We need a wood-burning fireplace for new houses and renovations: a factory-built, zero-clearance unit that a builder sets into a stud wall with no masonry, with retracting glass doors. Dealers can take about 1,200 a year if it costs us no more than $1,400 to make. The framed recess is at most 1200 mm wide, 1250 high and 750 deep. Two people with a lift truck handle it, so keep it under 250 kg.

People burn 20 in (508 mm) logs, up to 25 kg at a time, through an opening of at least 650 x 400 mm. They burn with the glass fully shut or fully open. Open, the glass may not stand more than 200 mm into the room, and sparks must still stay inside. The doors may put no upright across the view of the fire except where they meet in the middle. The fireplace should blow at least 150 CFM of warmed room air, starting by itself once hot, on 120 V. Doors and controls should need no more than 50 N by hand, and everything electrical must be serviceable from the room.

It has to take a standard 8 in (203 mm) chimney, whose anchor plate has a 51 mm spigot and which puts about 400 N on the unit. Some towns want outside combustion air through a 4 in duct, and some owners will lead warm air away through 8 in ducts from the top or a 6 in duct from a side. Wall finishes run from bare board to 30 mm of stone, and the front has to sit tight on all of them. It will be listed to UL 127, so the framing around it must stay cool.

**Design reasoning**

**What the brief fixes**

The view and the 200 mm limit govern the doors. Heat governs everything between fire and studs. The structure carries 250 N of logs, the lining and 400 N of chimney, while the firebox grows. If its wall, 590 mm high, runs 300 K hotter than its supports, it rises 590 × 12e-6 × 300 = 2 mm.

**Getting the glass out of the way**

| Choice | At the brief's limits | Result |
|---|---|---|
| Plain hinged doors | 650 / 2 = 325 mm into the room | over 200 |
| Doors sliding sideways | 650 + 2 × 325 = 1300 mm wide | over the 1200 recess |
| Two folding leaves a side | about 163 mm out | two extra uprights in the view |
| Hinge 90°, then push back | 325 mm less the travel | chosen |
| Bought telescopic slides | extra heat-proof slides to buy and mount | lose on cost |
| Rail cut in the firebox's side frame | adds only rollers | chosen |
| 40 mm refractory | 48.7 kg × 15/25 adds 29 kg, 254 in all | over 250 kg |
| 25 mm refractory | 225 kg in all | chosen |
| Trim kit for each wall finish | several parts to stock | loses |
| Sprung faceplate | one part for all finishes | chosen |

**Doors that turn, then roll**

Each door turns on two 6 mm pins in a folded carriage. At 90° a heel on the hinge lug meets the carriage, and the door pushes straight back 300 mm. Four grooved ball-bearing rollers run on the edges of the band between two slots in the side frame. The slot ends are the stops. A slot is 478 mm long in a 496 mm frame, so the roller spacing can't be much more than its 156 mm. With 0.4 mm of play, the free end drops 0.4 × 488/156 = 1.3 mm, plus pin play.

A door weighs about 7 kg, with its centre 205 mm ahead of the casing's front when open. That presses the rear roller up with 68 × 229/156 = 100 N and loads the front one with 168 N. The frame's front edge is folded across both slots to carry the rail's end.

The panes are 5 mm glass-ceramic for 760 °C, in 5 mm steel frames with a 368 × 437 window. A strip on the right door covers the meeting gap, so the right door opens first. A leaf spring behind a button on the sill keeps each door shut.

With the glass open, two mesh doors shut against the hearth front to hold the sparks.

**Keeping the studs cool and warming the room**

Solid insulation round the firebox would protect the studs, but warmed air would still need its own path. A jacket inside the casing is meant for both jobs. Room air enters the lower grille, is blown up behind the firebox, crosses the hood and leaves by the upper grille, never meeting smoke. Outside the jacket lie 12 mm of mineral wool and an air gap; 25 mm lies on its lid. Spacers hold framing off the top to a height of 1110 mm.

**Firebox, air and smoke**

The firebox is 3 mm welded steel, lined with 25 mm refractory. Its sides taper 15°, which leaves 562 mm between the panels at the back for 508 mm logs. The roof joins the side frames only by long rear ears, which must flex as the firebox grows. Held stiffly, their 72 mm front ends would reach 3 × 200,000 × 3 × 2/72² = 690 MPa, far over S235's 235, so their length and the frames' give must be worked out before release.

Combustion air enters a collar that takes a 4 in duct, passes a shutter and an 80 mm port (50 cm²), and runs under the hearth. It leaves through a slot 7 mm high under a steel lip, 22 mm above the hearth surface, where ash doesn't fall in.

The 203 mm flue collar carries the chimney. Casing top and jacket lid stand 8.5 mm clear of it. The damper is a 200 mm disc. At the level of the spigot's lower end, 76 mm above the shaft, its half-width is √(100² − 76²) = 65 mm, so it swings clear. A spring of 25 N/mm, compressed 7 mm, presses its lever on a bracket with 175 N, and friction holds any setting.

**A front for any wall**

The faceplate's cheeks slide in the casing's mouth. Four springs at 0.88 N/mm pull it on to the finish: 34 mm of stretch gives 30 N each on bare board, and 69 mm gives 60 N at the full 35 mm of travel. Both grilles tip forward on friction pivots to reach the damper, air lever, controls and blower.

**Making 1,200 a year**

About fifty different sheet pieces can't each pay for a die at this volume and cost. They are laser-cut and folded, mostly with an inside radius of one thickness. Carriages, cheeks and glazing rims serve both sides.

| Pieces | Material | Process, and what it asks |
|---|---|---|
| Casing, jacket, air and control boxes | galvanised DX51D, 1 mm | laser, brake; open corners, knock-outs on tabs |
| Firebox, hood, side frames, door frames, faceplate | S235, mostly 3 mm; door frames 5 | laser, brake where folded, MIG, stove paint; lands for weld beads |
| Carriages, hinge lugs | S355, 3 mm | laser, brake for the carriages, drilled pivots |
| Grilles, louvre, cheeks | DC01, 2 mm | laser, brake, weld, paint |
| Flue and air collars | S235, 2 mm | rolled, seam-welded |
| Catches, mesh-door clip | 301 spring steel, 0.6 mm | laser, formed; radius of four thicknesses |
| Andirons | grey iron | sand cast; draft, flat parting |
| Door handles | maple | routed; pilot holes |
| Pivot pins | stainless 303 | turned from bar |

Bought: glass, gaskets, refractory, insulation, mesh, rollers, fasteners, handle spacers, a 176 CFM blower, a 50 °C thermostat, a bypass switch, a speed control and a heatproof glove.

**Building it from the inside out**

1. Press studs into the base; add jacket, controls and blower.
2. Weld the firebox with its frames and damper, and paint it; fit shutter, air box, rollers and carriages while the sides are open.
3. Lower the firebox on to its studs.
4. Add insulation, jacket lid, walls, top and header.
5. Place the lining and andirons through the front; hang mesh doors, then glass doors.
6. Slide in the faceplate, tip its grilles and hook the springs.

**Check against the brief**

- Recess: met. 1049 wide over screw heads, 1110 high, 653 deep, in 1200 × 1250 × 750.
- Mass: met, 225 kg against 250.
- Fire opening: met. 760 mm between the open mesh doors, 442 mm high, for 650 × 400. Logs: met, 562 mm at the back for 508.
- Open glass: met, 177 mm ahead of the casing's front, under 200.
- View: met; the doors' only uprights across it are at the middle. The two andirons do stand 163 mm up in front of the fire.
- Sparks: not yet held. The mesh doors meet with a 4 mm gap, wider than their 3 mm weave; a strip to cover it isn't in the model yet. Then to be tested.
- Warm air: the blower is rated 176 CFM at 120 V; delivered flow and self-starting to be tested.
- Hand forces: estimated at 6 to 30 N; to be tested.
- Service: met for the controls through the tipped lower grille. The blower is a tight fit; with the faceplate unhooked it comes out end first, 104 mm high through 135 − 28 = 107 mm, which is to be tried with the bought unit.
- Chimney, outside air and warm-air ducts: nominal sizes met by 203 and 100 mm collars and 203 and 156 mm knock-outs; the spigot's outside diameter is to be checked. The 400 N chimney and 250 N log loads are to be tested hot.
- Wall finish: met, 0 to 35 mm for 0 to 30.
- UL 127 and framing temperatures: to be tested.
- $1,400: not costed; a priced parts list must come before release. Laser-cut sheet, rails cut in the frames, shared parts and painted mild steel serve it.

Still open: the shut glass doors have no seal to the body. They leave an estimated 57 cm² open, more than the air port, so the fire can't be banked, and even with the outside duct it draws room air. The model still lacks a seal there and along the panes' bare meeting edges. There is no baffle; the UL 127 trial has to show whether one is needed. The mesh doors reach 346 mm into the room while loading; the brief's 200 mm limit is for the glass only.

**Handles too hot for a bare hand**

Flat on a hot door frame, each maple handle would take heat through 60 × 20 = 1200 mm². So it stands 19 mm off the frame on two stainless spacers, which touch it over 2 × 34.4 = 69 mm², 6% of that, and room air can rise behind it. Two 38 mm screws run through the spacers from the door's back and grip 13 mm of maple.

The screws carry heat too, and the door shines on the maple's back, so I don't yet count these handles as cool to the hand at full heat. That need is still missed: a hot trial has to settle the spacers' length, and the model has only this first one.

The mesh handles and the damper's lever need a glove or poker. A heatproof glove, not among the model's parts so far, is to be packed with every fireplace, for the mesh doors and the damper and, until that trial is passed, for the glass doors too.

design.py (build123d, millimetres) builds the pieces and their assembly, and ends with product, the parts list, where each made piece names the folder of its shop programs. Its other words: bodies: what moves as one, the first standing still; joins: how the copies of a body hold; joints: a tree, each at 0 in the pose drawn; after: joints that move first; holds_by: the pair that keeps a setting, or hand, or load; stops: copies that meet at the end of a range; springs: their two ends; cables: drawn only; order: each copy with the way it comes from, and how far; show: about six seconds of the product at work; comes_out: pulls right out; bends: pressed aside as the other moves; carries: the load of its use; yearly: how many are made in a year; spec: the ratings, loads, sizes and flows of such a product. Part 1 of 3:

FILE: design.py
"""Zero-clearance wood fireplace with retracting glass doors. y = 0 is the casing's front."""
from math import cos, radians, sqrt, tan

from build123d import *


# Gauges; a bend's inside radius is one thickness, and four in spring strip
SKIN, SHEET, PLATE, LEAF = 1, 2, 3, 0.6
PILOT, CLEAR, STOP_HOLE, BOLT_HOLE = 3.2, 4.5, 5.5, 6.6  # holes for No. 8 or M4 screws, for M5 and for M6
FLANGE_NUTS = {4: (7, 4.6, 10, 0.7), 5: (8, 5, 11.8, 0.8), 6: (10, 6, 14.2, 1), 8: (13, 8, 17.9, 1.25)}  # across flats, height, flange, pitch
WELD_NUT_HOLE = 8  # for the collar of a DIN 929 M6 nut

# Casing
WIDTH, DEPTH, TOP, CORNER = 1042, 649, 1042, 194
HALF = WIDTH / 2
RIM, RIM_SCREW, MITRE = 28, 15, 18  # flanges of base and top
TOP_SCREWS_Y, BASE_SCREWS_Y, STRAP_Y, STRAP_W = (60, 231, 402), (28, 230, 432), 130, 21
BACK_SCREWS_X, SEAM_SCREWS_Z, SEAM = (-250, 0, 250), (100, 380, 660, 940), 30
HEADER_LOW, HEADER_TOP, HEADER_D, HEADER_SCREWS_Z = 935, 1073, 27, (951, 1027)
MOUTH, MOUTH_D = 492.5, 21  # guides for the faceplate
FLUE_Y, FLUE_D, FLUE_HOLE = 361, 203, 224  # the collar takes the 51 long spigot of an 8 in chimney's anchor plate
WRAP, WRAP_H = 25, 98  # insulation round the collar
SLEEVE_D = FLUE_D + 2 * (SHEET + WRAP)
DUCT_X, DUCT_Y, DUCT_D, SLIT, TAB = 318, 272, 203, 2, 4  # knock-outs for 8 in ducts
SIDE_DUCT, SIDE_DUCT_D = (346, 764), 156  # knock-out for a 6 in duct
INLET, INLET_D = (380, 106), 102  # 4 in outside air, on the left
PIPE, PIPE_D, SUPPLY, SUPPLY_D = (170, 206), 22, (176, 54), 25
SPACER_X, SPACER_Y, SPACER_L, SPACER_H, SPACER_BASE, SPACER_FOOT = 279, 61, 64, 69, 27, 24
DEFLECTOR_W, DEFLECTOR_L, DEFLECTOR_RISE, DEFLECTOR_SCREW_X, PROP_AT = 444, 178, 21.5, 124, 113
JACKET_GAP, JACKET_FRONT, JACKET_TOP, JACKET_FOOT, BLANKET, WALL_BLANKET = 23, 34, 940, 60, 25, 12
LID_SCREWS_Y, BRACKET_HOLES_R = (80, 400), 108.5

# Faceplate and grilles
FACE_LOW, FACE_H, OPENING = 3, 965, 490
LOWER_OPENING, DOOR_OPENING, UPPER_OPENING = (33, 184), (217, 749), (782, 931)
UPPER_GRILLE, UPPER_SLOT, UPPER_SLOT_W, UPPER_PROUD = (793, 922), (822, 894), 918, 8
LOUVRE, LOUVRE_LIP_HALF = ((7, 828), (7, 847), (28, 859)), 467  # corners of its section
LOWER_GRILLE, LOWER_SLOTS, LOWER_SLOT_W = (37, 181), ((64, 101), (127, 153)), 890
SCORE_Z, SCORE_L = 167, 910
LOWER_PIVOT, UPPER_PIVOT, GRILLE_HOLE, DISC_FITTED = (10, 46), (20, 810), 8.3, 0.7  # friction pivots of the grilles
RIB_L, RIB_D, RIBS_Z = 904, 18, (46, 106)  # behind its two lower bands
RAIL = 26  # folded edges of the grilles
CHEEK_H, CHEEK_D, CHEEK_TAB, RETURN_D = 903, 50, 140, 46
SPRING_X, SPRING_DZ, SPRING_L, WALL_FINISH = 481, 371, 110, 35
PULL_D, PULL_WIRE, PULL_FREE = 12.7, 1.5, 76  # 1/2 x 3 in springs
CHEEK_Z = RIM + CHEEK_H / 2

# Firebox
JAMB, FRONT, KNEE, BACK, TAPER = 415, 72, 90, 510, 15
FLOOR, HEARTH, SILL, FRONT_TOP, ROOF = 138, 215, 238, 272, 728
LAND, EAR_Y, LINTEL_LIP, AIR_LIP, HEEL_ROOM = 7, (300, 470), 18, 24, 30
LEG_SETBACK, LEG_KNEE, LEG_FOOT, LEG_WINDOW, LEG_WINDOW_Z, FRAME_LIP = 48, 222, 32, (300, 80), 72, 22
COURSE, COURSES, MORTAR, KEEPER_Y = 88, 6, 10, 280
VENT_X, VENT_W, VENT_D, VENT_H = 260, 200, 8, 40  # air channels in the front panel
HOOD_HALF, HOOD_TOP, THROAT_Y, HOOD_Y, HOOD_FOOT = 250, 891, (80, 502), (222, 490), 20
BRICK, PAPER, LINING_FRONT, LINING_H, SUPPORT_FRONT = 25, 3, 104, 495, 125
HEARTH_BLANKET, HEARTH_BLANKET_Y, HEAT_WINDOW = 38, (155, 500), (240, 220)
ANDIRON_X, ANDIRON_Y, ANDIRON_H, ANDIRON_FOOT, ANDIRON_BOLTS = 170, 195, 188, (52, 88, 10), 64
DAMPER_Z, DAMPER_SWING, DAMPER_WELDS, BRACKET_Y, DAMPER_STOP = 915, 90, 120, 48, 22
SHAFT_D, SHAFT_L, SPRING_FITTED, SPRING_D, SPRING_WIRE = 8, 423, 22, 14, 2.2
SHUTTER_AT, SHUTTER_SWING, SHUTTER_STOP, PORT_R, PORT_D = (-200, 260), 45, 40, 130, 80
AIR_BOX_END, AIR_BOX_Y, AIR_BOX_LOW, AIR_BOX_LIP, AIR_BOX_SLIT = -85, (325, 445), 54, 18, 150
AIR_BOX_SCREWS = [(x, y + s * (AIR_BOX_LIP / 2 + 1)) for x in (-400, -105) for y, s in zip(AIR_BOX_Y, (-1, 1))]
AIR_COLLAR_D, AIR_COLLAR_L = 96, 40  # 100 outside, for a 4 in duct
COLLAR_FOOT, COLLAR_HOLE, CROSS_PIN_D = HOOD_TOP + PLATE, SHAFT_D + 0.5, 3
DAMPER_ARM, DAMPER_GAP, SHUTTER_ARM, SPRING_FREE = 50, 1.5, 232, 29
STOP_SLOT = 8.8  # for the head of an M5 cap screw

# Glass doors
DOOR_Z, DOOR_H, DOOR_X, DOOR_FRONT, DOOR_T = 489, 506, (2, 476), -19, 5
WINDOW_X, WINDOW_W, WINDOW_H, COVER_W = 203, 368, 437, 22
HANDLE_X, HANDLE_Z, HANDLE_STEM, HANDLE_CAP, HANDLE_BEVEL = 68, 244, (60, 20, 14), (66, 26, 13), 9
HANDLE_SCREWS, HANDLE_PILOT, HANDLE_PILOT_L, HEAD_ROOM = 30, 3, 17, 12
HANDLE_GAP, HANDLE_SPACER_D = 19, 8  # spacers hold the maple off the hot door
PIVOT_X, PIVOT_Y, PIN_D, PIN_HOLE, WASHER, PLAY = 458, -8, 6, 6.3, 1.6, 0.3
PIN_HEAD, PIN_HEAD_T, PIN_L, GROOVE_D, GROOVE_W = 11, 1, 12, 5, 0.8
PIN_GRIP = 2 * (PLATE + PLAY) + WASHER + 0.2
PANE_W, PANE_H, PANE_T, GASKET, GLAZING_W, RETAINER_T = 386, 457, 5, 1.5, 12, 1.2
GLAZING_T, DOOR_BACK = PANE_T + 2 * GASKET, DOOR_FRONT + DOOR_T
PANE_X, PANE_ROOM = WINDOW_X + 1.5, GASKET + 1
TOE_X, GLAZING_X, GLAZING_Z = PANE_X - PANE_W / 2 - PANE_ROOM, PANE_X + PANE_W / 2 + PANE_ROOM, PANE_H / 2 + PANE_ROOM
GLAZING_SCREWS = [(x, GLAZING_Z + GLAZING_W / 2) for x in (22, 200, 380)] + [(GLAZING_X + GLAZING_W / 2, 80)]
STOP_X, STOP_PAD, LUG_L, HEEL_L, DOOR_GAP = (6, 404), 44, 70, 28, 1
BUTTON_Y, BUTTON_H, CATCH_PLATE, CATCH_W, CATCH_CLEAR = 14, 4.4, (44, -4, 6.5), 18, 2
CATCH_KNEE, CATCH_FLARE = 15, 10  # start of the leaf's ramp, and radius at its root

# Door tracks
TRACK_X, TRACK_Y, TRACK_DZ, TRACK_PLAY, TRACK_SLOT, TRAVEL, WEB_X = 433.5, (4, 500), 200, 0.4, 30, 300, 440
ROLLERS_Y, ROLLER_D, ROLLER_FLANGE, ROLLER_GROOVE, ROLLER_L, ROLLER_HUB = (24, 180), 22, 28, 3.4, 8, 12
TRACK_MID = sum(TRACK_Y) / 2
POST_W, POST_Z = 14, (246, 734)  # folded front edge of the side frames, between the hinge lugs
FOOT_STUDS = [(s * 453, TRACK_MID + dy) for s in (1, -1) for dy in (-60, 60)]
ARM_Z = DOOR_H / 2 + WASHER + PLAY + PLATE

# Mesh doors
SCREEN_X, SCREEN_Y, SCREEN_H, SCREEN_BORDER, SCREEN_TAIL = 400, 52, ROOF - SILL - 20, 22, 12
SCREEN_Z, SCREEN_BACK = (SILL + ROOF) / 2, FRONT - SCREEN_Y - 1
SCREEN_TAB_Z = (ROOF - SILL) / 2 - WASHER - PLAY
SCREEN_TAB_L, SCREEN_RAIL_L, SCREEN_RAIL_D, SCREEN_GRIP, SPARK_LIP = 45, 320, 16, (16, 30, 88), 14
CLIP_W, CLIP_SCREWS = 40, [(-11, 4), (11, 4)]

# Blower and controls
BLOWER_Y, BLOWER_STUDS, THERMOSTAT_AT, THERMOSTAT_SCREWS = 535, 70, (120, 290), 24
BOX_X, BOX_Y, BOX_W, BOX_L, BOX_H, BOX_FOOT = 270, 155, 260, 90, 85, 20
HATCH_X, HATCH_OPENING, HATCH_COVER, HATCH_SCREWS = 323, (106, 56), (140, 70), 124  # for the installer's wiring
BOX_STUDS = [(BOX_X, BOX_Y + s * (BOX_L + BOX_FOOT + 2) / 2) for s in (-1, 1)]
CABLE_CLIP_AT, BLOWER_FOOT, STANDOFF, STRIP_PITCH, STRIP_W, STRIP_BASE = (130, 420), 60, 4, 10, 19, 7.4
CONTROLS_Z, ROCKER_X, FUSE_X, SPEED_X, GROMMET_X, STRIP_X, EARTH_X = 45, 158, 182, 223, 190, 305, 345

UP, DOWN = (Align.CENTER, Align.CENTER, Align.MIN), (Align.CENTER, Align.CENTER, Align.MAX)
OVER = Rot(0, 180, 0)
SIDES = (Rot(), OVER)  # right and left copy of a piece that is alike above and below
CORNERS = (Rot(), Rot(180, 0, 0), Rot(0, 0, 180), OVER)  # upper and lower right, upper and lower left


def plan(inset):
    """Right half of the casing's outline, moved inward: front, side and back corner."""
    cut = inset * (sqrt(2) - 1)
    return [(HALF - inset, inset), (HALF - inset, DEPTH - CORNER - cut), (HALF - CORNER - cut, DEPTH - inset)]


def mirrored(points):
    return list(points) + [(-x, y) for x, y in reversed(points)]


def facing(x, y, z, angle):
    """A place whose z axis lies level, at this angle from +x."""
    return Pos(x, y, z) * Rot(0, 0, angle) * Rot(0, 90, 0)


def pair(x, y, z, angle=0):
    return [facing(x, y, z, angle), facing(-x, y, z, 180 - angle)]


def diagonal(inset, along, z):
    """Places on the two cut corners, measured from the back."""
    x, y = plan(inset)[2]
    return pair(x + along / sqrt(2), y - along / sqrt(2), z, 45)


def rim_screws(inset, z, ys):
    sides = [p for y in ys for p in pair(HALF - inset, y, z)]
    return sides + diagonal(inset, CORNER / sqrt(2), z) + [facing(x, DEPTH - inset, z, 90) for x in BACK_SCREWS_X]


def inside(y, gap=0):
    """A point this far inside the firebox's tapered wall."""
    return JAMB - (y - KNEE) * tan(radians(TAPER)) - gap / cos(radians(TAPER)), y


# Places of screws and units
SLOPE = Pos(0, HEADER_D + 2, TOP) * Rot(DEFLECTOR_RISE, 0, 0)
PROP_Y = (SLOPE * Pos(0, PROP_AT + 14, 0)).position.Y + 12
BASE_SCREWS = rim_screws(0, RIM_SCREW, BASE_SCREWS_Y)
TOP_SCREWS = rim_screws(0, TOP - RIM_SCREW + 2, TOP_SCREWS_Y)
LID_SCREWS = rim_screws(JACKET_GAP - SKIN, JACKET_TOP - RIM_SCREW, LID_SCREWS_Y)[:6]
SEAM_SCREWS = [p for z in SEAM_SCREWS_Z for p in diagonal(SKIN, SEAM / 2 + 2, z)]
HEADER_SCREWS = [p for z in HEADER_SCREWS_Z for p in pair(HALF, HEADER_D / 2 + 1, z)]
SPACERS = [Pos(s * SPACER_X, SPACER_Y, TOP) for s in (1, -1)]
SPACER_HOLES = [Pos(s * (SPACER_BASE + SPACER_FOOT / 2 + 2), 0, SKIN) for s in (1, -1)]
SPACER_SCREWS = [place * hole for place in SPACERS for hole in SPACER_HOLES]
FOOT_SCREWS = [Pos(s * DEFLECTOR_SCREW_X, HEADER_D / 2 + 1, TOP + SKIN) for s in (1, -1)]
PROP_FOOT_SCREWS = [Pos(s * DEFLECTOR_SCREW_X, PROP_Y + 14, TOP + SKIN) for s in (1, -1)]
PROP_SCREWS = [SLOPE * Pos(s * DEFLECTOR_SCREW_X, PROP_AT, SKIN) for s in (1, -1)]
CASING_SCREWS = LID_SCREWS + SEAM_SCREWS + BASE_SCREWS + TOP_SCREWS + SPACER_SCREWS + PROP_FOOT_SCREWS + FOOT_SCREWS + PROP_SCREWS + HEADER_SCREWS
HOOKS = [Pos(0, CHEEK_D, CHEEK_Z) * side * Pos(0, 0, dz) for side in SIDES for dz in (SPRING_DZ, -SPRING_DZ)]
DUCTS = [(s * DUCT_X, DUCT_Y) for s in (1, -1)]
ANDIRONS = [Pos(s * ANDIRON_X, ANDIRON_Y, HEARTH) for s in (1, -1)]
ANDIRON_SCREWS = [p * Pos(0, s * ANDIRON_BOLTS / 2, ANDIRON_FOOT[2]) for p in ANDIRONS for s in (1, -1)]
KEEPER_X = inside(KEEPER_Y, PAPER + BRICK + 0.5)[0]
KEEPERS = [Pos(KEEPER_X, KEEPER_Y, ROOF) * Rot(0, 0, TAPER), Pos(-KEEPER_X, KEEPER_Y, ROOF) * Rot(0, 0, 180 - TAPER)]
KEEPER_HOLE = Pos(-18, 0, -SHEET) * OVER
SHUTTER = Pos(*SHUTTER_AT, FLOOR - PLATE) * Rot(0, 0, -SHUTTER_SWING / 2)
SHUTTER_PIN = Pos(SHUTTER_AT[0], SHUTTER_AT[1] - SHUTTER_STOP, FLOOR - PLATE) * OVER
DAMPER = Pos(0, BRACKET_Y, DAMPER_Z)
STOPS = [DAMPER * Pos(0, 0, -DAMPER_STOP) * Rot(90, 0, 0), SHUTTER_PIN]
THERMOSTAT = Pos(*THERMOSTAT_AT, FLOOR - PLATE) * OVER
THERMOSTAT_HOLES = [Pos(s * THERMOSTAT_SCREWS / 2, 0, 0.7) for s in (1, -1)]
BUTTONS = [Pos(s * HANDLE_X, BUTTON_Y, SILL) for s in (1, -1)]
ROCKER = facing(ROCKER_X, BOX_Y - BOX_L / 2, CONTROLS_Z, -90)
FUSE = facing(FUSE_X, BOX_Y - BOX_L / 2, CONTROLS_Z, -90)
SPEED = facing(SPEED_X, BOX_Y - BOX_L / 2, CONTROLS_Z, -90)
GRIP = facing(BOX_X + BOX_W / 2, *SUPPLY, 0)
GROMMET = facing(GROMMET_X, BOX_Y + BOX_L / 2, CONTROLS_Z, 90)
HATCH, STRIP, EARTH = [Pos(x, y, CONTROLS_Z) * Rot(90, 0, 0) for x, y in (
    (HATCH_X, BOX_Y - BOX_L / 2), (STRIP_X, BOX_Y + BOX_L / 2 - STANDOFF), (EARTH_X, BOX_Y + BOX_L / 2))]
HATCH_HOLES = [Pos(s * HATCH_SCREWS / 2, 0, SKIN) for s in (1, -1)]
STRIP_HOLES = [Pos(s * STRIP_PITCH / 2, 0, STRIP_BASE) for s in (1, -1)]
SMALL_STUDS = BOX_STUDS + [(s * BLOWER_STUDS / 2, BLOWER_Y - BLOWER_FOOT) for s in (1, -1)] + [CABLE_CLIP_AT]
AXLES = [facing(s * WEB_X, y, DOOR_Z + dz, 90 + 90 * s) for s in (1, -1) for y in ROLLERS_Y for dz in (TRACK_DZ, -TRACK_DZ)]


# Sheet-metal features
def bent(points, t, r=None):
    """Section of bent sheet, t thick to the left of a line of corners."""
    corners = zip(*[[Vector(p) for p in points[i:]] for i in range(3)])
    radii = [(r or t) + t * ((b - a).cross(c - b).Z > 0) for a, b, c in corners]
    with BuildSketch() as section:
        with BuildLine():
            FilletPolyline(*points, radius=radii)
            offset(amount=t, side=Side.LEFT)
        make_face()
    return section.sketch


def flange(a, b, leg, t, lip=0, mitres=(0, 0)):
    """A square flange on the outer corner line from a to b. Seen from its tip, the sheet lies to the left."""
    a, run, leg = Vector(a), Vector(b) - Vector(a), Vector(leg)
    plane, h = Plane(a, x_dir=leg.cross(run), z_dir=run), leg.length
    with BuildPart() as part:
        with BuildSketch(plane):
            add(bent([(lip, h)] * bool(lip) + [(0, h), (0, 0), (3 * t, 0)], t))
        extrude(amount=run.length, dir=run)
        for end, size in zip((0, run.length), mitres):
            if size:
                with Locations(plane.location * Pos(0, h, end) * Rot(45, 0, 0)):
                    Box(4 * t, size * sqrt(2), size * sqrt(2), mode=Mode.SUBTRACT)
    return part.part


def pan(inset, z, leg, front, mitre=0):
    """A sheet of the casing's outline, flanged on its five rear edges; z is its outer face."""
    corners = [Vector(x, max(y, front), z) for x, y in mirrored(plan(inset))]
    with BuildPart() as part:
        with BuildSketch(Plane.XY.offset(z)):
            Polygon(*mirrored(plan(inset + 2 * SKIN)), align=None)
        extrude(amount=SKIN, dir=(0, 0, leg))
        for i, (a, b) in enumerate(zip(corners, corners[1:])):
            gap, ends = (b - a).normalized() * 3 * SKIN, (mitre * (i > 0), mitre * (i < 4))
            turn = 1 if leg > 0 else -1
            add(flange(*(a + gap, b - gap)[::turn], (0, 0, leg), SKIN, mitres=ends[::turn]))
    return part.part


def knockout(d, tabs):
    """The slit round a disc that stays on its tabs."""
    with BuildSketch() as slit:
        Circle(d / 2 + SLIT)
        Circle(d / 2, mode=Mode.SUBTRACT)
        with PolarLocations(d / 2, tabs, 90):
            Rectangle(10, TAB, mode=Mode.SUBTRACT)
    return slit.sketch


def side_openings(side):
    """Cutters for the knock-outs and holes in the right (1) or left (-1) side of casing and jacket."""
    with BuildPart() as cutters:
        with BuildSketch(Plane.YZ.offset(side * HALF)):
            with Locations(SIDE_DUCT):
                add(knockout(SIDE_DUCT_D, 8))
            with Locations(PIPE):
                Circle(PIPE_D / 2)
            with Locations(SUPPLY if side > 0 else INLET):
                Circle(SUPPLY_D / 2) if side > 0 else add(knockout(INLET_D - SLIT, 4))
        extrude(amount=-side * (JACKET_GAP + 3))
    return cutters.part


def drills(places, d, depth=12):
    """Cutters for a hole at each place."""
    with BuildPart() as cutters:
        with Locations(*places):
            Cylinder(d / 2, depth)
    return cutters.part


def window(width, low, high, mode=Mode.ADD):
    """Draws a centred rectangle between two heights in the open sketch."""
    with Locations((0, (low + high) / 2)):
        Rectangle(width, high - low, mode=mode)


# Casing
def make_base():
    with BuildPart() as base:
        add(pan(0, 0, RIM, 0, MITRE))
        add(flange((3 - HALF, 0, 0), (HALF - 3, 0, 0), (0, 0, RIM), SKIN, lip=MOUTH_D + 4))
        with Locations(*pair(HALF, STRAP_Y, 0)):
            Box(3 * RIM, STRAP_W, 4 * SKIN, mode=Mode.SUBTRACT)  # gaps for the shipping strap
        add(drills(BASE_SCREWS, CLEAR), mode=Mode.SUBTRACT)
        add(drills(FOOT_STUDS, 5), mode=Mode.SUBTRACT)
        add(drills(SMALL_STUDS, 4), mode=Mode.SUBTRACT)
    return base.part


def make_top():
    with BuildPart() as top:
        add(pan(0, TOP, 2 - RIM, HEADER_D - 2, MITRE))
        with Locations((0, 0, TOP)):
            Box(WIDTH, 6 * SKIN, 4, mode=Mode.SUBTRACT)
        add(flange((HALF - 6, SKIN, TOP), (6 - HALF, SKIN, TOP), (0, 0, -20), SKIN))
        with BuildSketch(Plane.XY.offset(TOP)):
            with Locations((0, FLUE_Y)):
                Circle(FLUE_HOLE / 2)  # stands clear of the collar
            with Locations(*DUCTS):
                add(knockout(DUCT_D, 3))
                with PolarLocations(BRACKET_HOLES_R, 3, 30):
                    Circle(PILOT / 2)  # for the duct's brackets
        extrude(amount=-SKIN, mode=Mode.SUBTRACT)
        add(drills(TOP_SCREWS, CLEAR), mode=Mode.SUBTRACT)
        add(drills(SPACER_SCREWS + FOOT_SCREWS + PROP_FOOT_SCREWS, PILOT), mode=Mode.SUBTRACT)
    return top.part


def make_wall(side):
    front, knee, (x, y) = plan(SKIN)
    with BuildPart() as wall:
        with BuildSketch(Plane.XY.offset(2 * SKIN)):
            add(bent([(MOUTH, MOUTH_D), (MOUTH, SKIN), front, knee, (x + 2, y - 2)], SKIN))
        extrude(amount=TOP - 4 * SKIN)
        with BuildSketch(Plane.XZ):  # room for the base's ledge, the header and the grilles' pivots
            window(WIDTH, 0, RIM + 1)
            window(WIDTH, HEADER_LOW - 1, TOP)
        extrude(amount=-3 * SKIN, mode=Mode.SUBTRACT)
        with BuildSketch(Plane.XZ):
            window(2 * MOUTH + 14, 0, LOWER_PIVOT[1] + 14)
            window(2 * MOUTH + 14, UPPER_PIVOT[1] - 14, UPPER_PIVOT[1] + 14)
            window(2 * MOUTH + 14, HEADER_LOW - 1, TOP)
        extrude(amount=-MOUTH_D, mode=Mode.SUBTRACT)
        if side < 0:
            mirror(about=Plane.YZ, mode=Mode.REPLACE)
        add(side_openings(side), mode=Mode.SUBTRACT)
        add(drills(BASE_SCREWS + TOP_SCREWS + HEADER_SCREWS, PILOT), mode=Mode.SUBTRACT)
        add(drills(SEAM_SCREWS, CLEAR), mode=Mode.SUBTRACT)
    return wall.part


def make_right_wall():
    return make_wall(1)


def make_left_wall():
    return make_wall(-1)


def make_back_wall():
    x, y, lap = HALF - CORNER - (2 * sqrt(2) - 1) * SKIN, DEPTH - SKIN, SEAM / sqrt(2)
    with BuildPart() as wall:
        with BuildSketch(Plane.XY.offset(2 * SKIN)):
            add(bent(mirrored([(x + lap, y - lap), (x, y)]), SKIN))
        extrude(amount=TOP - 4 * SKIN)
        add(drills(BASE_SCREWS + TOP_SCREWS + SEAM_SCREWS, PILOT), mode=Mode.SUBTRACT)
    return wall.part

def tray(half, low, high, y, t, rails, ends, mitre=0):
    """A front panel whose outer face is at y, folded back above and below (rails) and at its ends."""
    x, gap = half - 3 * t, 3 * t
    with BuildPart() as part:
        with BuildSketch(Plane.XZ.offset(-y)):
            window(2 * half - 4 * t, low + 2 * t, high - 2 * t)
        extrude(amount=-t)
        add(flange((-x, y, high), (x, y, high), (0, rails, 0), t))
        add(flange((x, y, low), (-x, y, low), (0, rails, 0), t))
        add(flange((half, y, high - gap), (half, y, low + gap), (0, ends, 0), t, mitres=(0, mitre)))
        add(flange((-half, y, low + gap), (-half, y, high - gap), (0, ends, 0), t, mitres=(mitre, 0)))
    return part.part

def make_header():
    with BuildPart() as header:
        add(tray(HALF, HEADER_LOW, HEADER_TOP, 0, SKIN, HEADER_D, HEADER_D))
        add(drills(HEADER_SCREWS, CLEAR), mode=Mode.SUBTRACT)
    return header.part


def make_spacer():
    toe = SPACER_BASE + SPACER_FOOT
    with BuildPart() as spacer:
        with BuildSketch(Plane.XZ):
            add(bent([(-toe, 0), (-SPACER_BASE, 0), (0, SPACER_H), (SPACER_BASE, 0), (toe, 0)], SKIN))
        extrude(amount=SPACER_L / 2, both=True)
        add(drills(SPACER_HOLES, CLEAR), mode=Mode.SUBTRACT)
    return spacer.part


def on_slope(along, above=0):
    return tuple((SLOPE * Pos(0, along, above)).position)[1:]


def make_deflector():
    with BuildPart() as deflector:
        with BuildSketch(Plane.YZ):
            add(bent([(4, TOP), on_slope(0), on_slope(DEFLECTOR_L)], SKIN))
        extrude(amount=DEFLECTOR_W / 2, both=True)
        add(drills(FOOT_SCREWS + PROP_SCREWS, CLEAR), mode=Mode.SUBTRACT)
    return deflector.part


def make_deflector_prop():
    with BuildPart() as prop:
        with BuildSketch(Plane.YZ):
            add(bent([on_slope(PROP_AT - 11, -SKIN), on_slope(PROP_AT + 14, -SKIN), (PROP_Y, TOP), (PROP_Y + 24, TOP)], SKIN))
        extrude(amount=DEFLECTOR_SCREW_X + 14, both=True)
        add(drills(PROP_SCREWS, PILOT), mode=Mode.SUBTRACT)
        add(drills(PROP_FOOT_SCREWS, CLEAR), mode=Mode.SUBTRACT)
    return prop.part


def make_jacket():
    (x, _), knee, back = plan(JACKET_GAP)
    near, far = JACKET_FRONT + 4, knee[1] - 8
    with BuildPart() as jacket:
        with BuildSketch(Plane.XY.offset(3 * SKIN)):
            add(bent(mirrored([(x, JACKET_FRONT), knee, back]), SKIN))
        extrude(amount=JACKET_TOP - 5 * SKIN)
        add(flange((x, far, SKIN), (x, near, SKIN), (-JACKET_FOOT, 0, 0), SKIN))
        add(flange((-x, near, SKIN), (-x, far, SKIN), (JACKET_FOOT, 0, 0), SKIN))
        add([side_openings(1), side_openings(-1), drills(LID_SCREWS, PILOT), drills(FOOT_STUDS, 7)], mode=Mode.SUBTRACT)
    return jacket.part


def make_jacket_lid():
    with BuildPart() as lid:
        add(pan(JACKET_GAP - SKIN, JACKET_TOP, -RIM, JACKET_FRONT))
        with Locations((0, 0, JACKET_TOP)):
            Box(WIDTH, 2 * (HEADER_D + 3), 4, mode=Mode.SUBTRACT)
        x, y, z = HALF - JACKET_GAP - 4, HEADER_D + 1, JACKET_TOP - SKIN
        add(flange((-x, y, z), (x, y, z), (0, 0, BLANKET), SKIN))
        with BuildSketch(Plane.XY.offset(JACKET_TOP)):
            with Locations((0, FLUE_Y)):
                Circle(FLUE_HOLE / 2)
            with Locations(*DUCTS):
                add(knockout(DUCT_D, 3))
        extrude(amount=-SKIN, mode=Mode.SUBTRACT)
        add(drills(LID_SCREWS, CLEAR), mode=Mode.SUBTRACT)
    return lid.part


def make_blanket():
    with BuildPart() as blanket:
        with BuildSketch():
            Polygon(*mirrored(plan(JACKET_FRONT - 3)), align=None)
            with Locations((0, FLUE_Y)):
                Circle(SLEEVE_D / 2 + SKIN + 1, mode=Mode.SUBTRACT)
        extrude(amount=BLANKET)
    return blanket.part


def make_wall_blanket():
    """Wrapped round the jacket; it also stops the holes that aren't used."""
    outer, inner = ([(x, max(y, JACKET_FRONT)) for x, y in mirrored(plan(inset))] for inset in (JACKET_GAP - WALL_BLANKET, JACKET_GAP))
    with BuildPart() as blanket:
        with BuildSketch():
            Polygon(*outer, *inner[::-1], align=None)
        extrude(amount=JACKET_TOP - RIM - 3)
        add(drills([facing(HALF, SUPPLY[0], SUPPLY[1] - SKIN, 0)], SUPPLY_D + 9, 3 * JACKET_GAP), mode=Mode.SUBTRACT)
    return blanket.part


def make_flue_wrap():
    return ring(SLEEVE_D - 2 * WRAP, SLEEVE_D, WRAP_H)


def make_flue_sleeve():
    """Stands on the jacket's lid and keeps the wrap together; it touches neither firebox nor top."""
    return ring(SLEEVE_D, SLEEVE_D + 2 * SKIN, WRAP_H)


def make_spring_anchor():
    with BuildPart() as anchor:
        with BuildSketch():
            add(bent([(-24, 0), (0, 0), (0, 30)], SHEET))
        extrude(amount=15, both=True)
        add(drills([facing(SPRING_X - HALF + JACKET_GAP + SKIN, 0, 0, 90)], 4), mode=Mode.SUBTRACT)
    return anchor.part


# Firebox
def deck(front, front_ears):
    """Outline of the firebox's floor and roof, with the ears that carry the side frames."""
    out, back = -PLATE - LAND, BACK + PLATE + 2 * LAND
    nose = [(TRACK_X, front), (TRACK_X, KNEE + 40), inside(KNEE + 40, out)] if front_ears else [(JAMB - out, front), inside(KNEE + 2, out)]
    ears = [inside(EAR_Y[0], out), (TRACK_X, EAR_Y[0]), (TRACK_X, EAR_Y[1]), inside(EAR_Y[1], out)]
    return mirrored([*nose, *ears, inside(back, out)])


def make_firebox_floor():
    """The lip of its front hoods the air channels, and turns their air toward the fire above the ash."""
    z = FLOOR - PLATE
    with BuildPart() as floor:
        with BuildSketch(Plane.XY.offset(z)):
            Polygon(*deck(FRONT + 2 * PLATE, front_ears=True), align=None)
        extrude(amount=PLATE)
        add(flange((-JAMB, FRONT, z), (JAMB, FRONT, z), (0, 0, FRONT_TOP - z), PLATE, lip=AIR_LIP))
        with Locations(*pair(JAMB, FRONT, FRONT_TOP)):  # room for the mesh doors' heels
            Box(2 * (FRONT_TOP - SILL), 3 * AIR_LIP, 2 * HEEL_ROOM, mode=Mode.SUBTRACT)
        add(drills([SHUTTER * Pos(0, PORT_R)], PORT_D), mode=Mode.SUBTRACT)
        add(drills([SHUTTER], 6.2), mode=Mode.SUBTRACT)
        add(drills([SHUTTER_PIN], STOP_HOLE), mode=Mode.SUBTRACT)
        add(drills([THERMOSTAT * hole for hole in THERMOSTAT_HOLES], 3), mode=Mode.SUBTRACT)
        add(drills([(x, y, z) for x, y in AIR_BOX_SCREWS], 4), mode=Mode.SUBTRACT)
    return floor.part


def make_firebox_wall():
    """Its jambs reach forward to the shut doors."""
    with BuildPart() as wall:
        with BuildSketch(Plane.XY.offset(FLOOR)):
            add(bent(mirrored([(JAMB, DOOR_BACK + 2 * DOOR_GAP), (JAMB, KNEE), inside(BACK)])[::-1], PLATE))
        extrude(amount=ROOF - FLOOR)
        Box(WIDTH, 2 * (FRONT - LAND), 2 * (SILL - PLATE - LAND), mode=Mode.SUBTRACT)
        with Locations((0, 2, 0)):  # room for the hinge lugs
            Box(WIDTH, FRONT, 2 * (SILL + PLATE), align=(Align.CENTER, Align.MAX, Align.CENTER), mode=Mode.SUBTRACT)
    return wall.part


def make_sill():
    """Its front edge runs close behind the doors' lower rails, between their hinge lugs."""
    with BuildPart() as sill:
        with BuildSketch(Plane.XY.offset(SILL - PLATE)):
            Polygon(*mirrored([(STOP_X[1], DOOR_BACK + DOOR_GAP), (STOP_X[1], 2), (JAMB, 2), (JAMB, FRONT)]), align=None)
        extrude(amount=PLATE)
        add(drills([(s * SCREEN_X, SCREEN_Y, SILL) for s in (1, -1)], PIN_HOLE), mode=Mode.SUBTRACT)
        with Locations(*[(s * HANDLE_X, DOOR_BACK, SILL) for s in (1, -1)]), GridLocations(HANDLE_SCREWS, 1, 2, 1):
            Hole(HEAD_ROOM / 2)  # notches under the heads of the handles' screws
        add(drills(BUTTONS, 8.5), mode=Mode.SUBTRACT)
        add(drills([(x, y, SILL) for x, y in CLIP_SCREWS], CLEAR), mode=Mode.SUBTRACT)
    return sill.part


def make_firebox_roof():
    """It meets the side frames by its long rear ears only, which flex as the firebox grows."""
    with BuildPart() as roof:
        with BuildSketch(Plane.XY.offset(ROOF)):
            Polygon(*deck(2 * PLATE, front_ears=False), align=None)
            window(2 * HOOD_HALF - 2 * PLATE, THROAT_Y[0] + 4, THROAT_Y[1], Mode.SUBTRACT)
        extrude(amount=PLATE)
        add(flange((-JAMB, 0, ROOF), (JAMB, 0, ROOF), (0, 0, LINTEL_LIP), PLATE))
        add(drills([(s * SCREEN_X, SCREEN_Y, ROOF) for s in (1, -1)], PIN_HOLE), mode=Mode.SUBTRACT)
        add(drills([place * KEEPER_HOLE for place in KEEPERS], WELD_NUT_HOLE), mode=Mode.SUBTRACT)
    return roof.part


def make_spark_lip():
    """Holds the smoke back under the lintel, and closes the gap over the mesh doors."""
    with BuildPart() as lip:
        Box(2 * (JAMB - HEEL_ROOM), PLATE, SPARK_LIP, align=DOWN)
    return lip.part


HOOD = [(THROAT_Y[0], ROOF + PLATE), (HOOD_Y[0], HOOD_TOP), (HOOD_Y[1], HOOD_TOP), (THROAT_Y[1], ROOF + PLATE)]


def make_hood():
    with BuildPart() as hood:
        with BuildSketch(Plane.YZ):
            add(bent([(THROAT_Y[0] - HOOD_FOOT, ROOF + PLATE), *HOOD, (THROAT_Y[1] + HOOD_FOOT, ROOF + PLATE)], PLATE))
        extrude(amount=HOOD_HALF, both=True)
        add(drills([(0, FLUE_Y, HOOD_TOP)], FLUE_D), mode=Mode.SUBTRACT)
    return hood.part


def make_hood_cheek():
    with BuildPart() as cheek:
        with BuildSketch(Plane.YZ):
            Polygon(*HOOD[::-1], align=None)
            offset(amount=PLATE + LAND, kind=Kind.INTERSECTION)
            window(2 * DEPTH, ROOF + PLATE, TOP, Mode.INTERSECT)
        extrude(amount=PLATE / 2, both=True)
    return cheek.part


def make_flue_collar():
    """The chimney's anchor plate lies on its rim, level with the casing's top."""
    with BuildPart() as collar:
        add(ring(FLUE_D, FLUE_D + 2 * SHEET, TOP - COLLAR_FOOT))
        add(drills([facing(0, s * FLUE_D / 2, DAMPER_Z - COLLAR_FOOT, 90) for s in (1, -1)], COLLAR_HOLE), mode=Mode.SUBTRACT)
    return collar.part


def make_side_frame(inlet=False):
    """Leg and door track in one; its origin is the middle of its inner face, on the floor. The band between its slots is the rail."""
    half, low, top = (TRACK_Y[1] - TRACK_Y[0]) / 2, 2 * SKIN, ROOF + LINTEL_LIP
    leg, rail = half - LEG_SETBACK, TRACK_DZ - ROLLER_D / 2
    with BuildPart() as frame:
        with BuildSketch(Plane.YZ):
            Polygon(*mirrored([(leg, low + 2 * PLATE), (leg, LEG_KNEE), (half, LEG_KNEE + LEG_SETBACK / 2), (half, top - 2 * PLATE)]), align=None)
            with Locations((0, DOOR_Z + rail + TRACK_SLOT / 2), (0, DOOR_Z - rail + TRACK_PLAY - TRACK_SLOT / 2)):
                RectangleRounded(ROLLERS_Y[1] - ROLLERS_Y[0] + TRAVEL + ROLLER_D, TRACK_SLOT, PLATE, mode=Mode.SUBTRACT)
            with Locations((inlet * LEG_WINDOW[0] / 4, LEG_WINDOW_Z)):  # for room air and the supply cable
                RectangleRounded(LEG_WINDOW[0] / (1 + inlet), LEG_WINDOW[1], 20, mode=Mode.SUBTRACT)
            if inlet:
                with BuildSketch(mode=Mode.SUBTRACT):
                    with Locations((TRACK_MID - INLET[0], INLET[1])):
                        Circle(AIR_COLLAR_D / 2)
                    window(2 * half, 0, FLOOR - PLATE - 2, Mode.INTERSECT)
        extrude(amount=PLATE)
        add(flange((0, -leg, low), (0, leg, low), (LEG_FOOT, 0, 0), PLATE))
        add(flange((PLATE, -half, top), (PLATE, half, top), (-FRAME_LIP, 0, 0), PLATE))
        front = 1 if inlet else -1  # the post carries the rail's front end across both slots
        add(flange(*[(PLATE, front * (half + 3 * PLATE), z) for z in POST_Z[::-front]], (-POST_W, 0, 0), PLATE))
        add(drills([(x - TRACK_X, y - TRACK_MID) for x, y in FOOT_STUDS[:2]], 7), mode=Mode.SUBTRACT)
    return frame.part


def make_inlet_frame():
    """The left side frame: air passes through it from the air collar to the air box."""
    return make_side_frame(inlet=True)


def make_air_collar():
    """It draws room air from the jacket, until an outside-air duct is pushed on through the knock-outs."""
    return ring(AIR_COLLAR_D, AIR_COLLAR_D + 2 * SHEET, AIR_COLLAR_L)


def make_air_box():
    """A trough under the floor, from the inlet frame to the port."""
    (front, back), start, end, low = AIR_BOX_Y, 0.5 - TRACK_X, AIR_BOX_END, AIR_BOX_LOW
    height = FLOOR - PLATE - low
    with BuildPart() as box:
        with Locations((start, front + 2 * SKIN, low)):
            Box(end - start - 2 * SKIN, back - front - 4 * SKIN, SKIN, align=Align.MIN)
        add(flange((start, front, low), (end - 3 * SKIN, front, low), (0, 0, height - SKIN), SKIN, lip=-AIR_BOX_LIP))
        add(flange((end - 3 * SKIN, back, low), (start, back, low), (0, 0, height - SKIN), SKIN, lip=-AIR_BOX_LIP))
        add(flange((end, front + 3 * SKIN, low), (end, back - 3 * SKIN, low), (0, 0, height - 0.5), SKIN))
        with Locations((SHUTTER_AT[0], front, FLOOR - PLATE)):  # the shutter passes through
            Box(AIR_BOX_SLIT, 3 * AIR_BOX_LIP, 2 * (PLATE + 1), mode=Mode.SUBTRACT)
        add(drills([(x, y, FLOOR - PLATE) for x, y in AIR_BOX_SCREWS], CLEAR), mode=Mode.SUBTRACT)
    return box.part


def make_hearth_support():
    near, far = inside(SUPPORT_FRONT + 2 * PLATE, 1), inside(BACK - PAPER - 2 * PLATE, 1)
    leg = (0, 0, FLOOR - HEARTH)
    with BuildPart() as support:
        with BuildSketch(Plane.XY.offset(HEARTH - PLATE)):
            Polygon(*mirrored([near, far]), align=None)
        extrude(amount=PLATE)
        add(flange((near[0] - 4, SUPPORT_FRONT, HEARTH), (4 - near[0], SUPPORT_FRONT, HEARTH), leg, PLATE))
        add(flange((4 - far[0], BACK - PAPER, HEARTH), (far[0] - 4, BACK - PAPER, HEARTH), leg, PLATE))
        with BuildSketch(Plane.XZ.offset(-SUPPORT_FRONT)):
            with Locations((0, FLOOR + 34)), GridLocations(VENT_X, 1, 3, 1):
                SlotOverall(VENT_W - 40, 30)
        extrude(amount=-PLATE, mode=Mode.SUBTRACT)
        add(drills(ANDIRON_SCREWS, WELD_NUT_HOLE, 30), mode=Mode.SUBTRACT)
    return support.part


def make_hearth_blanket():
    """Shields leads, controls and shutter spring; through its window the hearth heats the floor over the thermostat."""
    with BuildPart() as blanket:
        with BuildSketch():
            Polygon(*mirrored([inside(y, 5) for y in HEARTH_BLANKET_Y]), align=None)
            with Locations(THERMOSTAT_AT):
                RectangleRounded(*HEAT_WINDOW, 20, mode=Mode.SUBTRACT)
            with Locations(SHUTTER_AT):
                with Locations((0, -SHUTTER_STOP / 2)):
                    SlotCenterToCenter(SHUTTER_STOP, 24, rotation=90, mode=Mode.SUBTRACT)
                with PolarLocations(PORT_R, 1, 90 - SHUTTER_SWING / 2):
                    Circle(PORT_D / 2 + 10, mode=Mode.SUBTRACT)
            with Locations(*AIR_BOX_SCREWS):
                Circle(6, mode=Mode.SUBTRACT)
        extrude(amount=HEARTH_BLANKET)
    return blanket.part


def lining(outline, face=None):
    """An upright slab about its middle height; face is the line along which it bears a brick pattern."""
    with BuildPart() as slab:
        with BuildSketch():
            Polygon(*outline, align=None)
        extrude(amount=LINING_H / 2, both=True)
        if face:
            a, b = Vector(face[0]), Vector(face[1])
            with BuildSketch(Plane((a + b) / 2, x_dir=b - a, z_dir=(b - a).cross(Vector(0, 0, 1)))):
                with GridLocations(1, COURSE, 1, COURSES):
                    Rectangle((b - a).length - 2 * MORTAR, MORTAR)
                with GridLocations((b - a).length / 3, 1, 2, 1):
                    Rectangle(MORTAR, (COURSES - 1) * COURSE)
            extrude(amount=4, both=True, mode=Mode.SUBTRACT)
    return slab.part


PANEL_BACK = BACK - PAPER - BRICK


def make_back_panel():
    outline = mirrored([inside(PANEL_BACK, 2), inside(BACK - PAPER, 2)])
    return lining(outline, (outline[3], outline[0]))


def make_side_panel():
    face = [inside(PANEL_BACK - 0.5, PAPER + BRICK), inside(LINING_FRONT, PAPER + BRICK)]
    return lining([inside(LINING_FRONT, PAPER), inside(PANEL_BACK - 0.5, PAPER), *face], face)


def make_back_paper():  # four strips drawn as one
    with BuildPart() as paper:
        Box(2 * inside(BACK, 4)[0], PAPER, HEARTH - FLOOR + LINING_H, align=UP)
    return paper.part


def make_side_paper():  # three strips drawn as one
    near, far = SUPPORT_FRONT + 8, PANEL_BACK - 1
    return lining([inside(near), inside(far), inside(far, PAPER), inside(near, PAPER)])


def make_floor_panel():
    with BuildPart() as panel:
        with BuildSketch():
            Polygon(*mirrored([inside(y, PAPER + BRICK + 1) for y in (LINING_FRONT, PANEL_BACK - 1)]), align=None)
            with Locations((ANDIRON_X, ANDIRON_Y), (-ANDIRON_X, ANDIRON_Y)):
                Rectangle(ANDIRON_FOOT[0] + 8, ANDIRON_FOOT[1] + 8, mode=Mode.SUBTRACT)
        extrude(amount=BRICK)
    return panel.part


def make_front_panel():
    """The air passes under three arches and rises in the channels of its front."""
    height = FRONT_TOP - FLOOR - 10
    with BuildPart() as panel:
        Box(2 * inside(SUPPORT_FRONT, 2)[0], BRICK, height, align=UP)
        with GridLocations(VENT_X, 1, 3, 1):
            Box(VENT_W, BRICK, VENT_H, align=UP, mode=Mode.SUBTRACT)
            with Locations((0, -BRICK / 2, 0)):
                Box(VENT_W, 2 * VENT_D, height, align=UP, mode=Mode.SUBTRACT)
    return panel.part


def make_panel_keeper():
    with BuildPart() as keeper:
        with BuildSketch(Plane.XZ):
            add(bent([(0, -40), (0, 0), (-30, 0)], SHEET))
        extrude(amount=20, both=True)
        add(drills([KEEPER_HOLE], BOLT_HOLE), mode=Mode.SUBTRACT)
    return keeper.part


def make_andiron(holes=True):  # a plain tapered post
    width, length, foot = ANDIRON_FOOT
    with BuildPart() as andiron:
        with BuildSketch():
            RectangleRounded(width, length, 8)
        extrude(amount=foot, taper=2)
        with BuildSketch(Plane.XY.offset(foot)):
            RectangleRounded(38, 38, 10)
        extrude(amount=ANDIRON_H - foot, taper=1.5)
        fillet(andiron.edges().group_by(Axis.Z)[-1], 4)
        fillet(andiron.faces().filter_by(Plane.XY).sort_by(Axis.Z)[1].inner_wires()[0].edges(), 4)
        if holes:
            with GridLocations(1, ANDIRON_BOLTS, 1, 2):
                Hole(BOLT_HOLE / 2)
    return andiron.part


# Damper and air shutter
def stop_slot(radius, swing):
    with BuildSketch() as slot:
        SlotArc(Edge.make_circle(radius, start_angle=270 - swing / 2, end_angle=270 + swing / 2), STOP_SLOT)
    return slot.sketch

def make_damper_plate():
    with BuildPart() as plate:
        with BuildSketch():
            Circle(FLUE_D / 2 - DAMPER_GAP)
            with GridLocations(1, DAMPER_WELDS, 1, 2):
                SlotOverall(24, 8, rotation=90, mode=Mode.SUBTRACT)  # welded through these, once it is centred in the collar
        extrude(amount=SHEET)
    return plate.part

SHAFT_FRONT, CROSS_PIN_Y = BRACKET_Y - PLATE, BRACKET_Y + PLATE + SPRING_FITTED + WASHER + CROSS_PIN_D / 2


def make_damper_shaft():
    with BuildPart() as shaft:
        with BuildSketch(Plane.XZ):
            Circle(SHAFT_D / 2)
        extrude(amount=-SHAFT_L)
        add(drills([(0, CROSS_PIN_Y - SHAFT_FRONT)], CROSS_PIN_D), mode=Mode.SUBTRACT)
    return shaft.part


def make_damper_lever():
    with BuildPart() as lever:
        with BuildSketch():
            Polygon(*mirrored([(10, 2 * PLATE - DAMPER_ARM), (10, -36), (32, -18), (10, 13)]), align=None)
            Circle(SHAFT_D / 2 + 0.1, mode=Mode.SUBTRACT)
            add(stop_slot(DAMPER_STOP, DAMPER_SWING), mode=Mode.SUBTRACT)
        extrude(amount=PLATE)
        add(flange((-10, -DAMPER_ARM, 0), (10, -DAMPER_ARM, 0), (0, 0, 28), PLATE, mitres=(4, 4)))
        add(drills([facing(0, -DAMPER_ARM, 19, 90)], 8), mode=Mode.SUBTRACT)  # takes the poker's hook when it is hot
    return lever.part


def make_damper_bracket():
    low = ROOF + PLATE - DAMPER_Z
    with BuildPart() as bracket:
        with BuildSketch(Plane.YZ):
            add(bent([(-28, low), (PLATE, low), (PLATE, 18)], PLATE))
        extrude(amount=36, both=True)
        add(drills([facing(0, 0, 0, 90)], SHAFT_D + 0.4), mode=Mode.SUBTRACT)
        add(drills([facing(0, 0, -DAMPER_STOP, 90)], STOP_HOLE), mode=Mode.SUBTRACT)
    return bracket.part


def make_air_shutter():
    with BuildPart() as shutter:
        with BuildSketch(Plane.XY.offset(-PLATE)):
            Polygon(*mirrored([(12, 2 * PLATE - SHUTTER_ARM), (50, -50), (50, 10), (20, PORT_R)]), align=None)
            with Locations((0, PORT_R)):
                Circle(PORT_D / 2 + 10)
            Circle(SHAFT_D / 2 + 0.15, mode=Mode.SUBTRACT)
            add(stop_slot(SHUTTER_STOP, SHUTTER_SWING), mode=Mode.SUBTRACT)
        extrude(amount=PLATE)
        add(flange((12, -SHUTTER_ARM, 0), (-12, -SHUTTER_ARM, 0), (0, 0, -40), PLATE, mitres=(5, 5)))
    return shutter.part


def make_friction_spring():  # its coils are drawn as a tube
    return ring(SPRING_D - 2 * SPRING_WIRE, SPRING_D, SPRING_FITTED)


# Glass doors: flat pieces lie about their middle plane, so that they serve on both sides
def make_door_frame():
    with BuildPart() as frame:
        with BuildSketch(Plane.XZ):
            with Locations((sum(DOOR_X) / 2, 0)):
                RectangleRounded(DOOR_X[1] - DOOR_X[0], DOOR_H, 1)
            with Locations((WINDOW_X, 0)):
                Rectangle(WINDOW_W, WINDOW_H, mode=Mode.SUBTRACT)
            with Locations((HANDLE_X, HANDLE_Z - DOOR_Z)), GridLocations(HANDLE_SCREWS, 1, 2, 1):
                Circle(CLEAR / 2, mode=Mode.SUBTRACT)
        extrude(amount=DOOR_T / 2, both=True)
    return frame.part


def make_cover_strip():
    with BuildPart() as strip:
        Box(COVER_W, SHEET, DOOR_H)
    return strip.part


def make_hinge_lug():
    """About the pivot; its heel meets the carriage when the door stands open."""
    front, tail, heel = DOOR_BACK - PIVOT_Y, DOOR_X[1] - PIVOT_X, PIVOT_X - WEB_X - PLATE - 0.3
    with BuildPart() as lug:
        with BuildSketch():
            Polygon((tail - LUG_L, front), (tail, front), (HEEL_L, 6), (HEEL_L, heel), (10, heel), (4, 8), (-30, 8), (tail - LUG_L, 2), align=None)
            Circle(PIN_HOLE / 2, mode=Mode.SUBTRACT)
        extrude(amount=PLATE / 2, both=True)
    return lug.part


def make_door_stop():
    """Closes the door's top against the lintel; the pad at its free end bears."""
    (near, far), pad = STOP_X, STOP_X[0] + STOP_PAD
    with BuildPart() as stop:
        with BuildSketch():
            Polygon((near, DOOR_BACK), (far, DOOR_BACK), (far, -DOOR_GAP), (pad + 4, -DOOR_GAP), (pad, 0), (near, 0), align=None)
        extrude(amount=PLATE / 2, both=True)
    return stop.part


def glazing_ell(lap):
    """Half a frame round the pane. Its toe holds the pane's corner at the meeting edge, and its notch clears the catch."""
    x, z, toe = GLAZING_X + GLAZING_W, GLAZING_Z + GLAZING_W, WINDOW_H / 2 + 1
    edge = [(DOOR_X[0], GLAZING_Z - lap)] if lap else [(DOOR_X[0], toe), (TOE_X, toe), (TOE_X, GLAZING_Z)]
    with BuildSketch() as ell:
        Polygon((DOOR_X[0], z), *edge, (GLAZING_X - lap, GLAZING_Z - lap), (GLAZING_X - lap, 15), (x, 15), (x, z), align=None)
        with Locations((HANDLE_X, z)):
            Rectangle(CATCH_PLATE[0] + 4, GLAZING_W, mode=Mode.SUBTRACT)
    return ell.sketch


def make_glazing_rim():
    with BuildPart() as rim:
        with BuildSketch(Plane.XZ):
            add(glazing_ell(0))
            with Locations(*GLAZING_SCREWS):
                Circle(2, mode=Mode.SUBTRACT)
        extrude(amount=GLAZING_T / 2, both=True)
    return rim.part


def make_glass_retainer():
    with BuildPart() as retainer:
        with BuildSketch(Plane.XZ):
            add(glazing_ell(11))
            with Locations(*GLAZING_SCREWS):
                Circle(CLEAR / 2, mode=Mode.SUBTRACT)
        extrude(amount=RETAINER_T / 2, both=True)
    return retainer.part


def make_pane():
    with BuildPart() as pane:
        Box(PANE_W, PANE_T, PANE_H)
    return pane.part


def make_gasket():
    """Tape folded over three edges of the pane and tucked round its other corners; it is squeezed 0.5 on each face."""
    with BuildPart() as gasket:
        Box(PANE_W + 2 * GASKET, GLAZING_T + 1, PANE_H + 2 * GASKET)
        Box(PANE_W, PANE_T, PANE_H, mode=Mode.SUBTRACT)
        with Locations((WINDOW_X - PANE_X + WINDOW_W / 2, 0, 0)):
            Box(2 * PANE_W, 2 * GLAZING_T, WINDOW_H, align=(Align.MAX, Align.CENTER, Align.CENTER), mode=Mode.SUBTRACT)
    return gasket.part


def make_handle():
    with BuildPart() as handle:
        Box(*HANDLE_STEM, align=UP)
        with Locations((0, 0, HANDLE_STEM[2])):
            Box(*HANDLE_CAP, align=UP)
        chamfer(handle.edges().group_by(Axis.Z)[-1], HANDLE_BEVEL)
        with GridLocations(HANDLE_SCREWS, 1, 2, 1):
            Cylinder(HANDLE_PILOT / 2, HANDLE_PILOT_L, align=UP, mode=Mode.SUBTRACT)
    return handle.part


def make_door_catch():
    """Its origin lies on the door's back, between the handle's screws. The leaf folds off the plate's whole width, and its vee drops behind the sill's button."""
    (width, low, high), y, z = CATCH_PLATE, BUTTON_Y - DOOR_BACK, SILL + CATCH_CLEAR - HANDLE_Z
    with BuildPart() as catch:
        with BuildSketch(Plane.YZ):
            add(bent([(LEAF, low), (LEAF, high), (CATCH_KNEE, high), (y + 7, z), (y + 23, z + 4.5)], LEAF, 4 * LEAF))
        extrude(amount=width / 2, both=True)
        with BuildSketch():  # the leaf narrows, to pass between the screws
            with Locations((0, 6 * LEAF + y)), GridLocations(CATCH_W + width, 1, 2, 1):
                RectangleRounded(width, 2 * y, CATCH_FLARE)
        extrude(amount=2 * high, both=True, mode=Mode.SUBTRACT)
        with Locations(Plane.XZ), GridLocations(HANDLE_SCREWS, 1, 2, 1):
            Hole(CLEAR / 2)
    return catch.part


def make_carriage():
    far, reach = ROLLERS_Y[1] + 12, PIVOT_X + 12 - WEB_X
    with BuildPart() as carriage:
        with BuildSketch(Plane.XZ.offset(-2)):
            add(bent([(WEB_X + reach, ARM_Z), (WEB_X, ARM_Z), (WEB_X, -ARM_Z), (WEB_X + reach, -ARM_Z)], PLATE))
        extrude(amount=2 - far)
        with Locations(Pos(WEB_X + reach, far) * Rot(0, 0, 45)):  # clears the jacket's corner
            Box((reach - 3 * PLATE) * sqrt(2), (reach - 3 * PLATE) * sqrt(2), 3 * ARM_Z, mode=Mode.SUBTRACT)
        for z in (-ARM_Z, ARM_Z - PLATE):
            with BuildSketch(Plane.XY.offset(z)):
                with Locations((PIVOT_X + 1.5, PIVOT_Y + 5)):
                    RectangleRounded(21, 30, 5)
            extrude(amount=PLATE)
        add(drills([(PIVOT_X, PIVOT_Y, s * ARM_Z) for s in (1, -1)], PIN_HOLE), mode=Mode.SUBTRACT)
        add(drills([facing(WEB_X, y, s * TRACK_DZ, 0) for y in ROLLERS_Y for s in (1, -1)], 6.2), mode=Mode.SUBTRACT)
    return carriage.part


def make_roller():
    """The wheel of a ball-bearing track roller; its groove runs on the rail's edge."""
    with BuildPart() as roller:
        Cylinder(ROLLER_FLANGE / 2, ROLLER_L)
        with Locations((0, 0, -ROLLER_GROOVE / 2)):
            add(ring(ROLLER_D, 2 * ROLLER_FLANGE, ROLLER_GROOVE), mode=Mode.SUBTRACT)
        Hole(ROLLER_HUB / 2 + 0.02)
    return roller.part


def make_roller_axle():
    """The roller's inner race and M6 stud."""
    return make_screw(6, 11, ROLLER_HUB, ROLLER_L + 1, "cap")


def make_pivot_pin():
    with BuildPart() as pin:
        Cylinder(PIN_HEAD / 2, PIN_HEAD_T, align=UP)
        Cylinder(PIN_D / 2, PIN_L, align=DOWN)
        chamfer(pin.edges().group_by(Axis.Z)[0], 0.5)
        with Locations((0, 0, -PIN_GRIP - GROOVE_W)):
            add(ring(GROOVE_D, PIN_HEAD, GROOVE_W), mode=Mode.SUBTRACT)  # for a DIN 6799 clip
    return pin.part


# Mesh doors, about their pivots
def make_screen_frame():
    width, reach = SCREEN_X - 2 + SCREEN_TAIL, SCREEN_BACK + JAMB - SCREEN_X
    with BuildPart() as frame:
        with BuildSketch(Plane.XZ.offset(-SCREEN_BACK)):
            with Locations((SCREEN_TAIL - width / 2, 0)):
                Rectangle(width, SCREEN_H)
                Rectangle(width - 2 * SCREEN_BORDER, SCREEN_H - 2 * SCREEN_BORDER, mode=Mode.SUBTRACT)
        extrude(amount=PLATE)
        y, z = SCREEN_BACK, SCREEN_TAB_Z
        add(flange((SCREEN_TAIL, y, z), (-SCREEN_RAIL_L, y, z), (0, -reach, 0), PLATE, mitres=(SCREEN_TAIL, 0)))
        add(flange((-SCREEN_RAIL_L, y, -z), (SCREEN_TAIL, y, -z), (0, -reach, 0), PLATE, mitres=(0, SCREEN_TAIL)))
        with BuildSketch():  # each hinge tab runs on as a narrow rail
            tip, rail = y - reach, y - SCREEN_RAIL_D
            Polygon((-SCREEN_TAB_L, tip), (-2 * SCREEN_TAB_L, rail), (-width, rail), (-width, tip), align=None)
        extrude(amount=z, both=True, mode=Mode.SUBTRACT)
        add(drills([(0, 0, z), (0, 0, -z)], PIN_HOLE), mode=Mode.SUBTRACT)
    return frame.part


def make_screen_mesh():  # its 3 mm weave is drawn coarser
    width, height, pitch = SCREEN_X - 8, SCREEN_H - 14, 22
    cell = Rot(0, 0, 45) * Wire.make_rect(pitch / sqrt(2) - 1.5, pitch / sqrt(2) - 1.5)
    nx, ny = int(width / pitch) - 1, int(height / pitch) - 1
    places = [*GridLocations(pitch, pitch, nx, ny), *GridLocations(pitch, pitch, nx - 1, ny - 1)]
    return Solid.extrude(Face(Wire.make_rect(width, height), [cell.moved(place) for place in places]), (0, 0, 1))
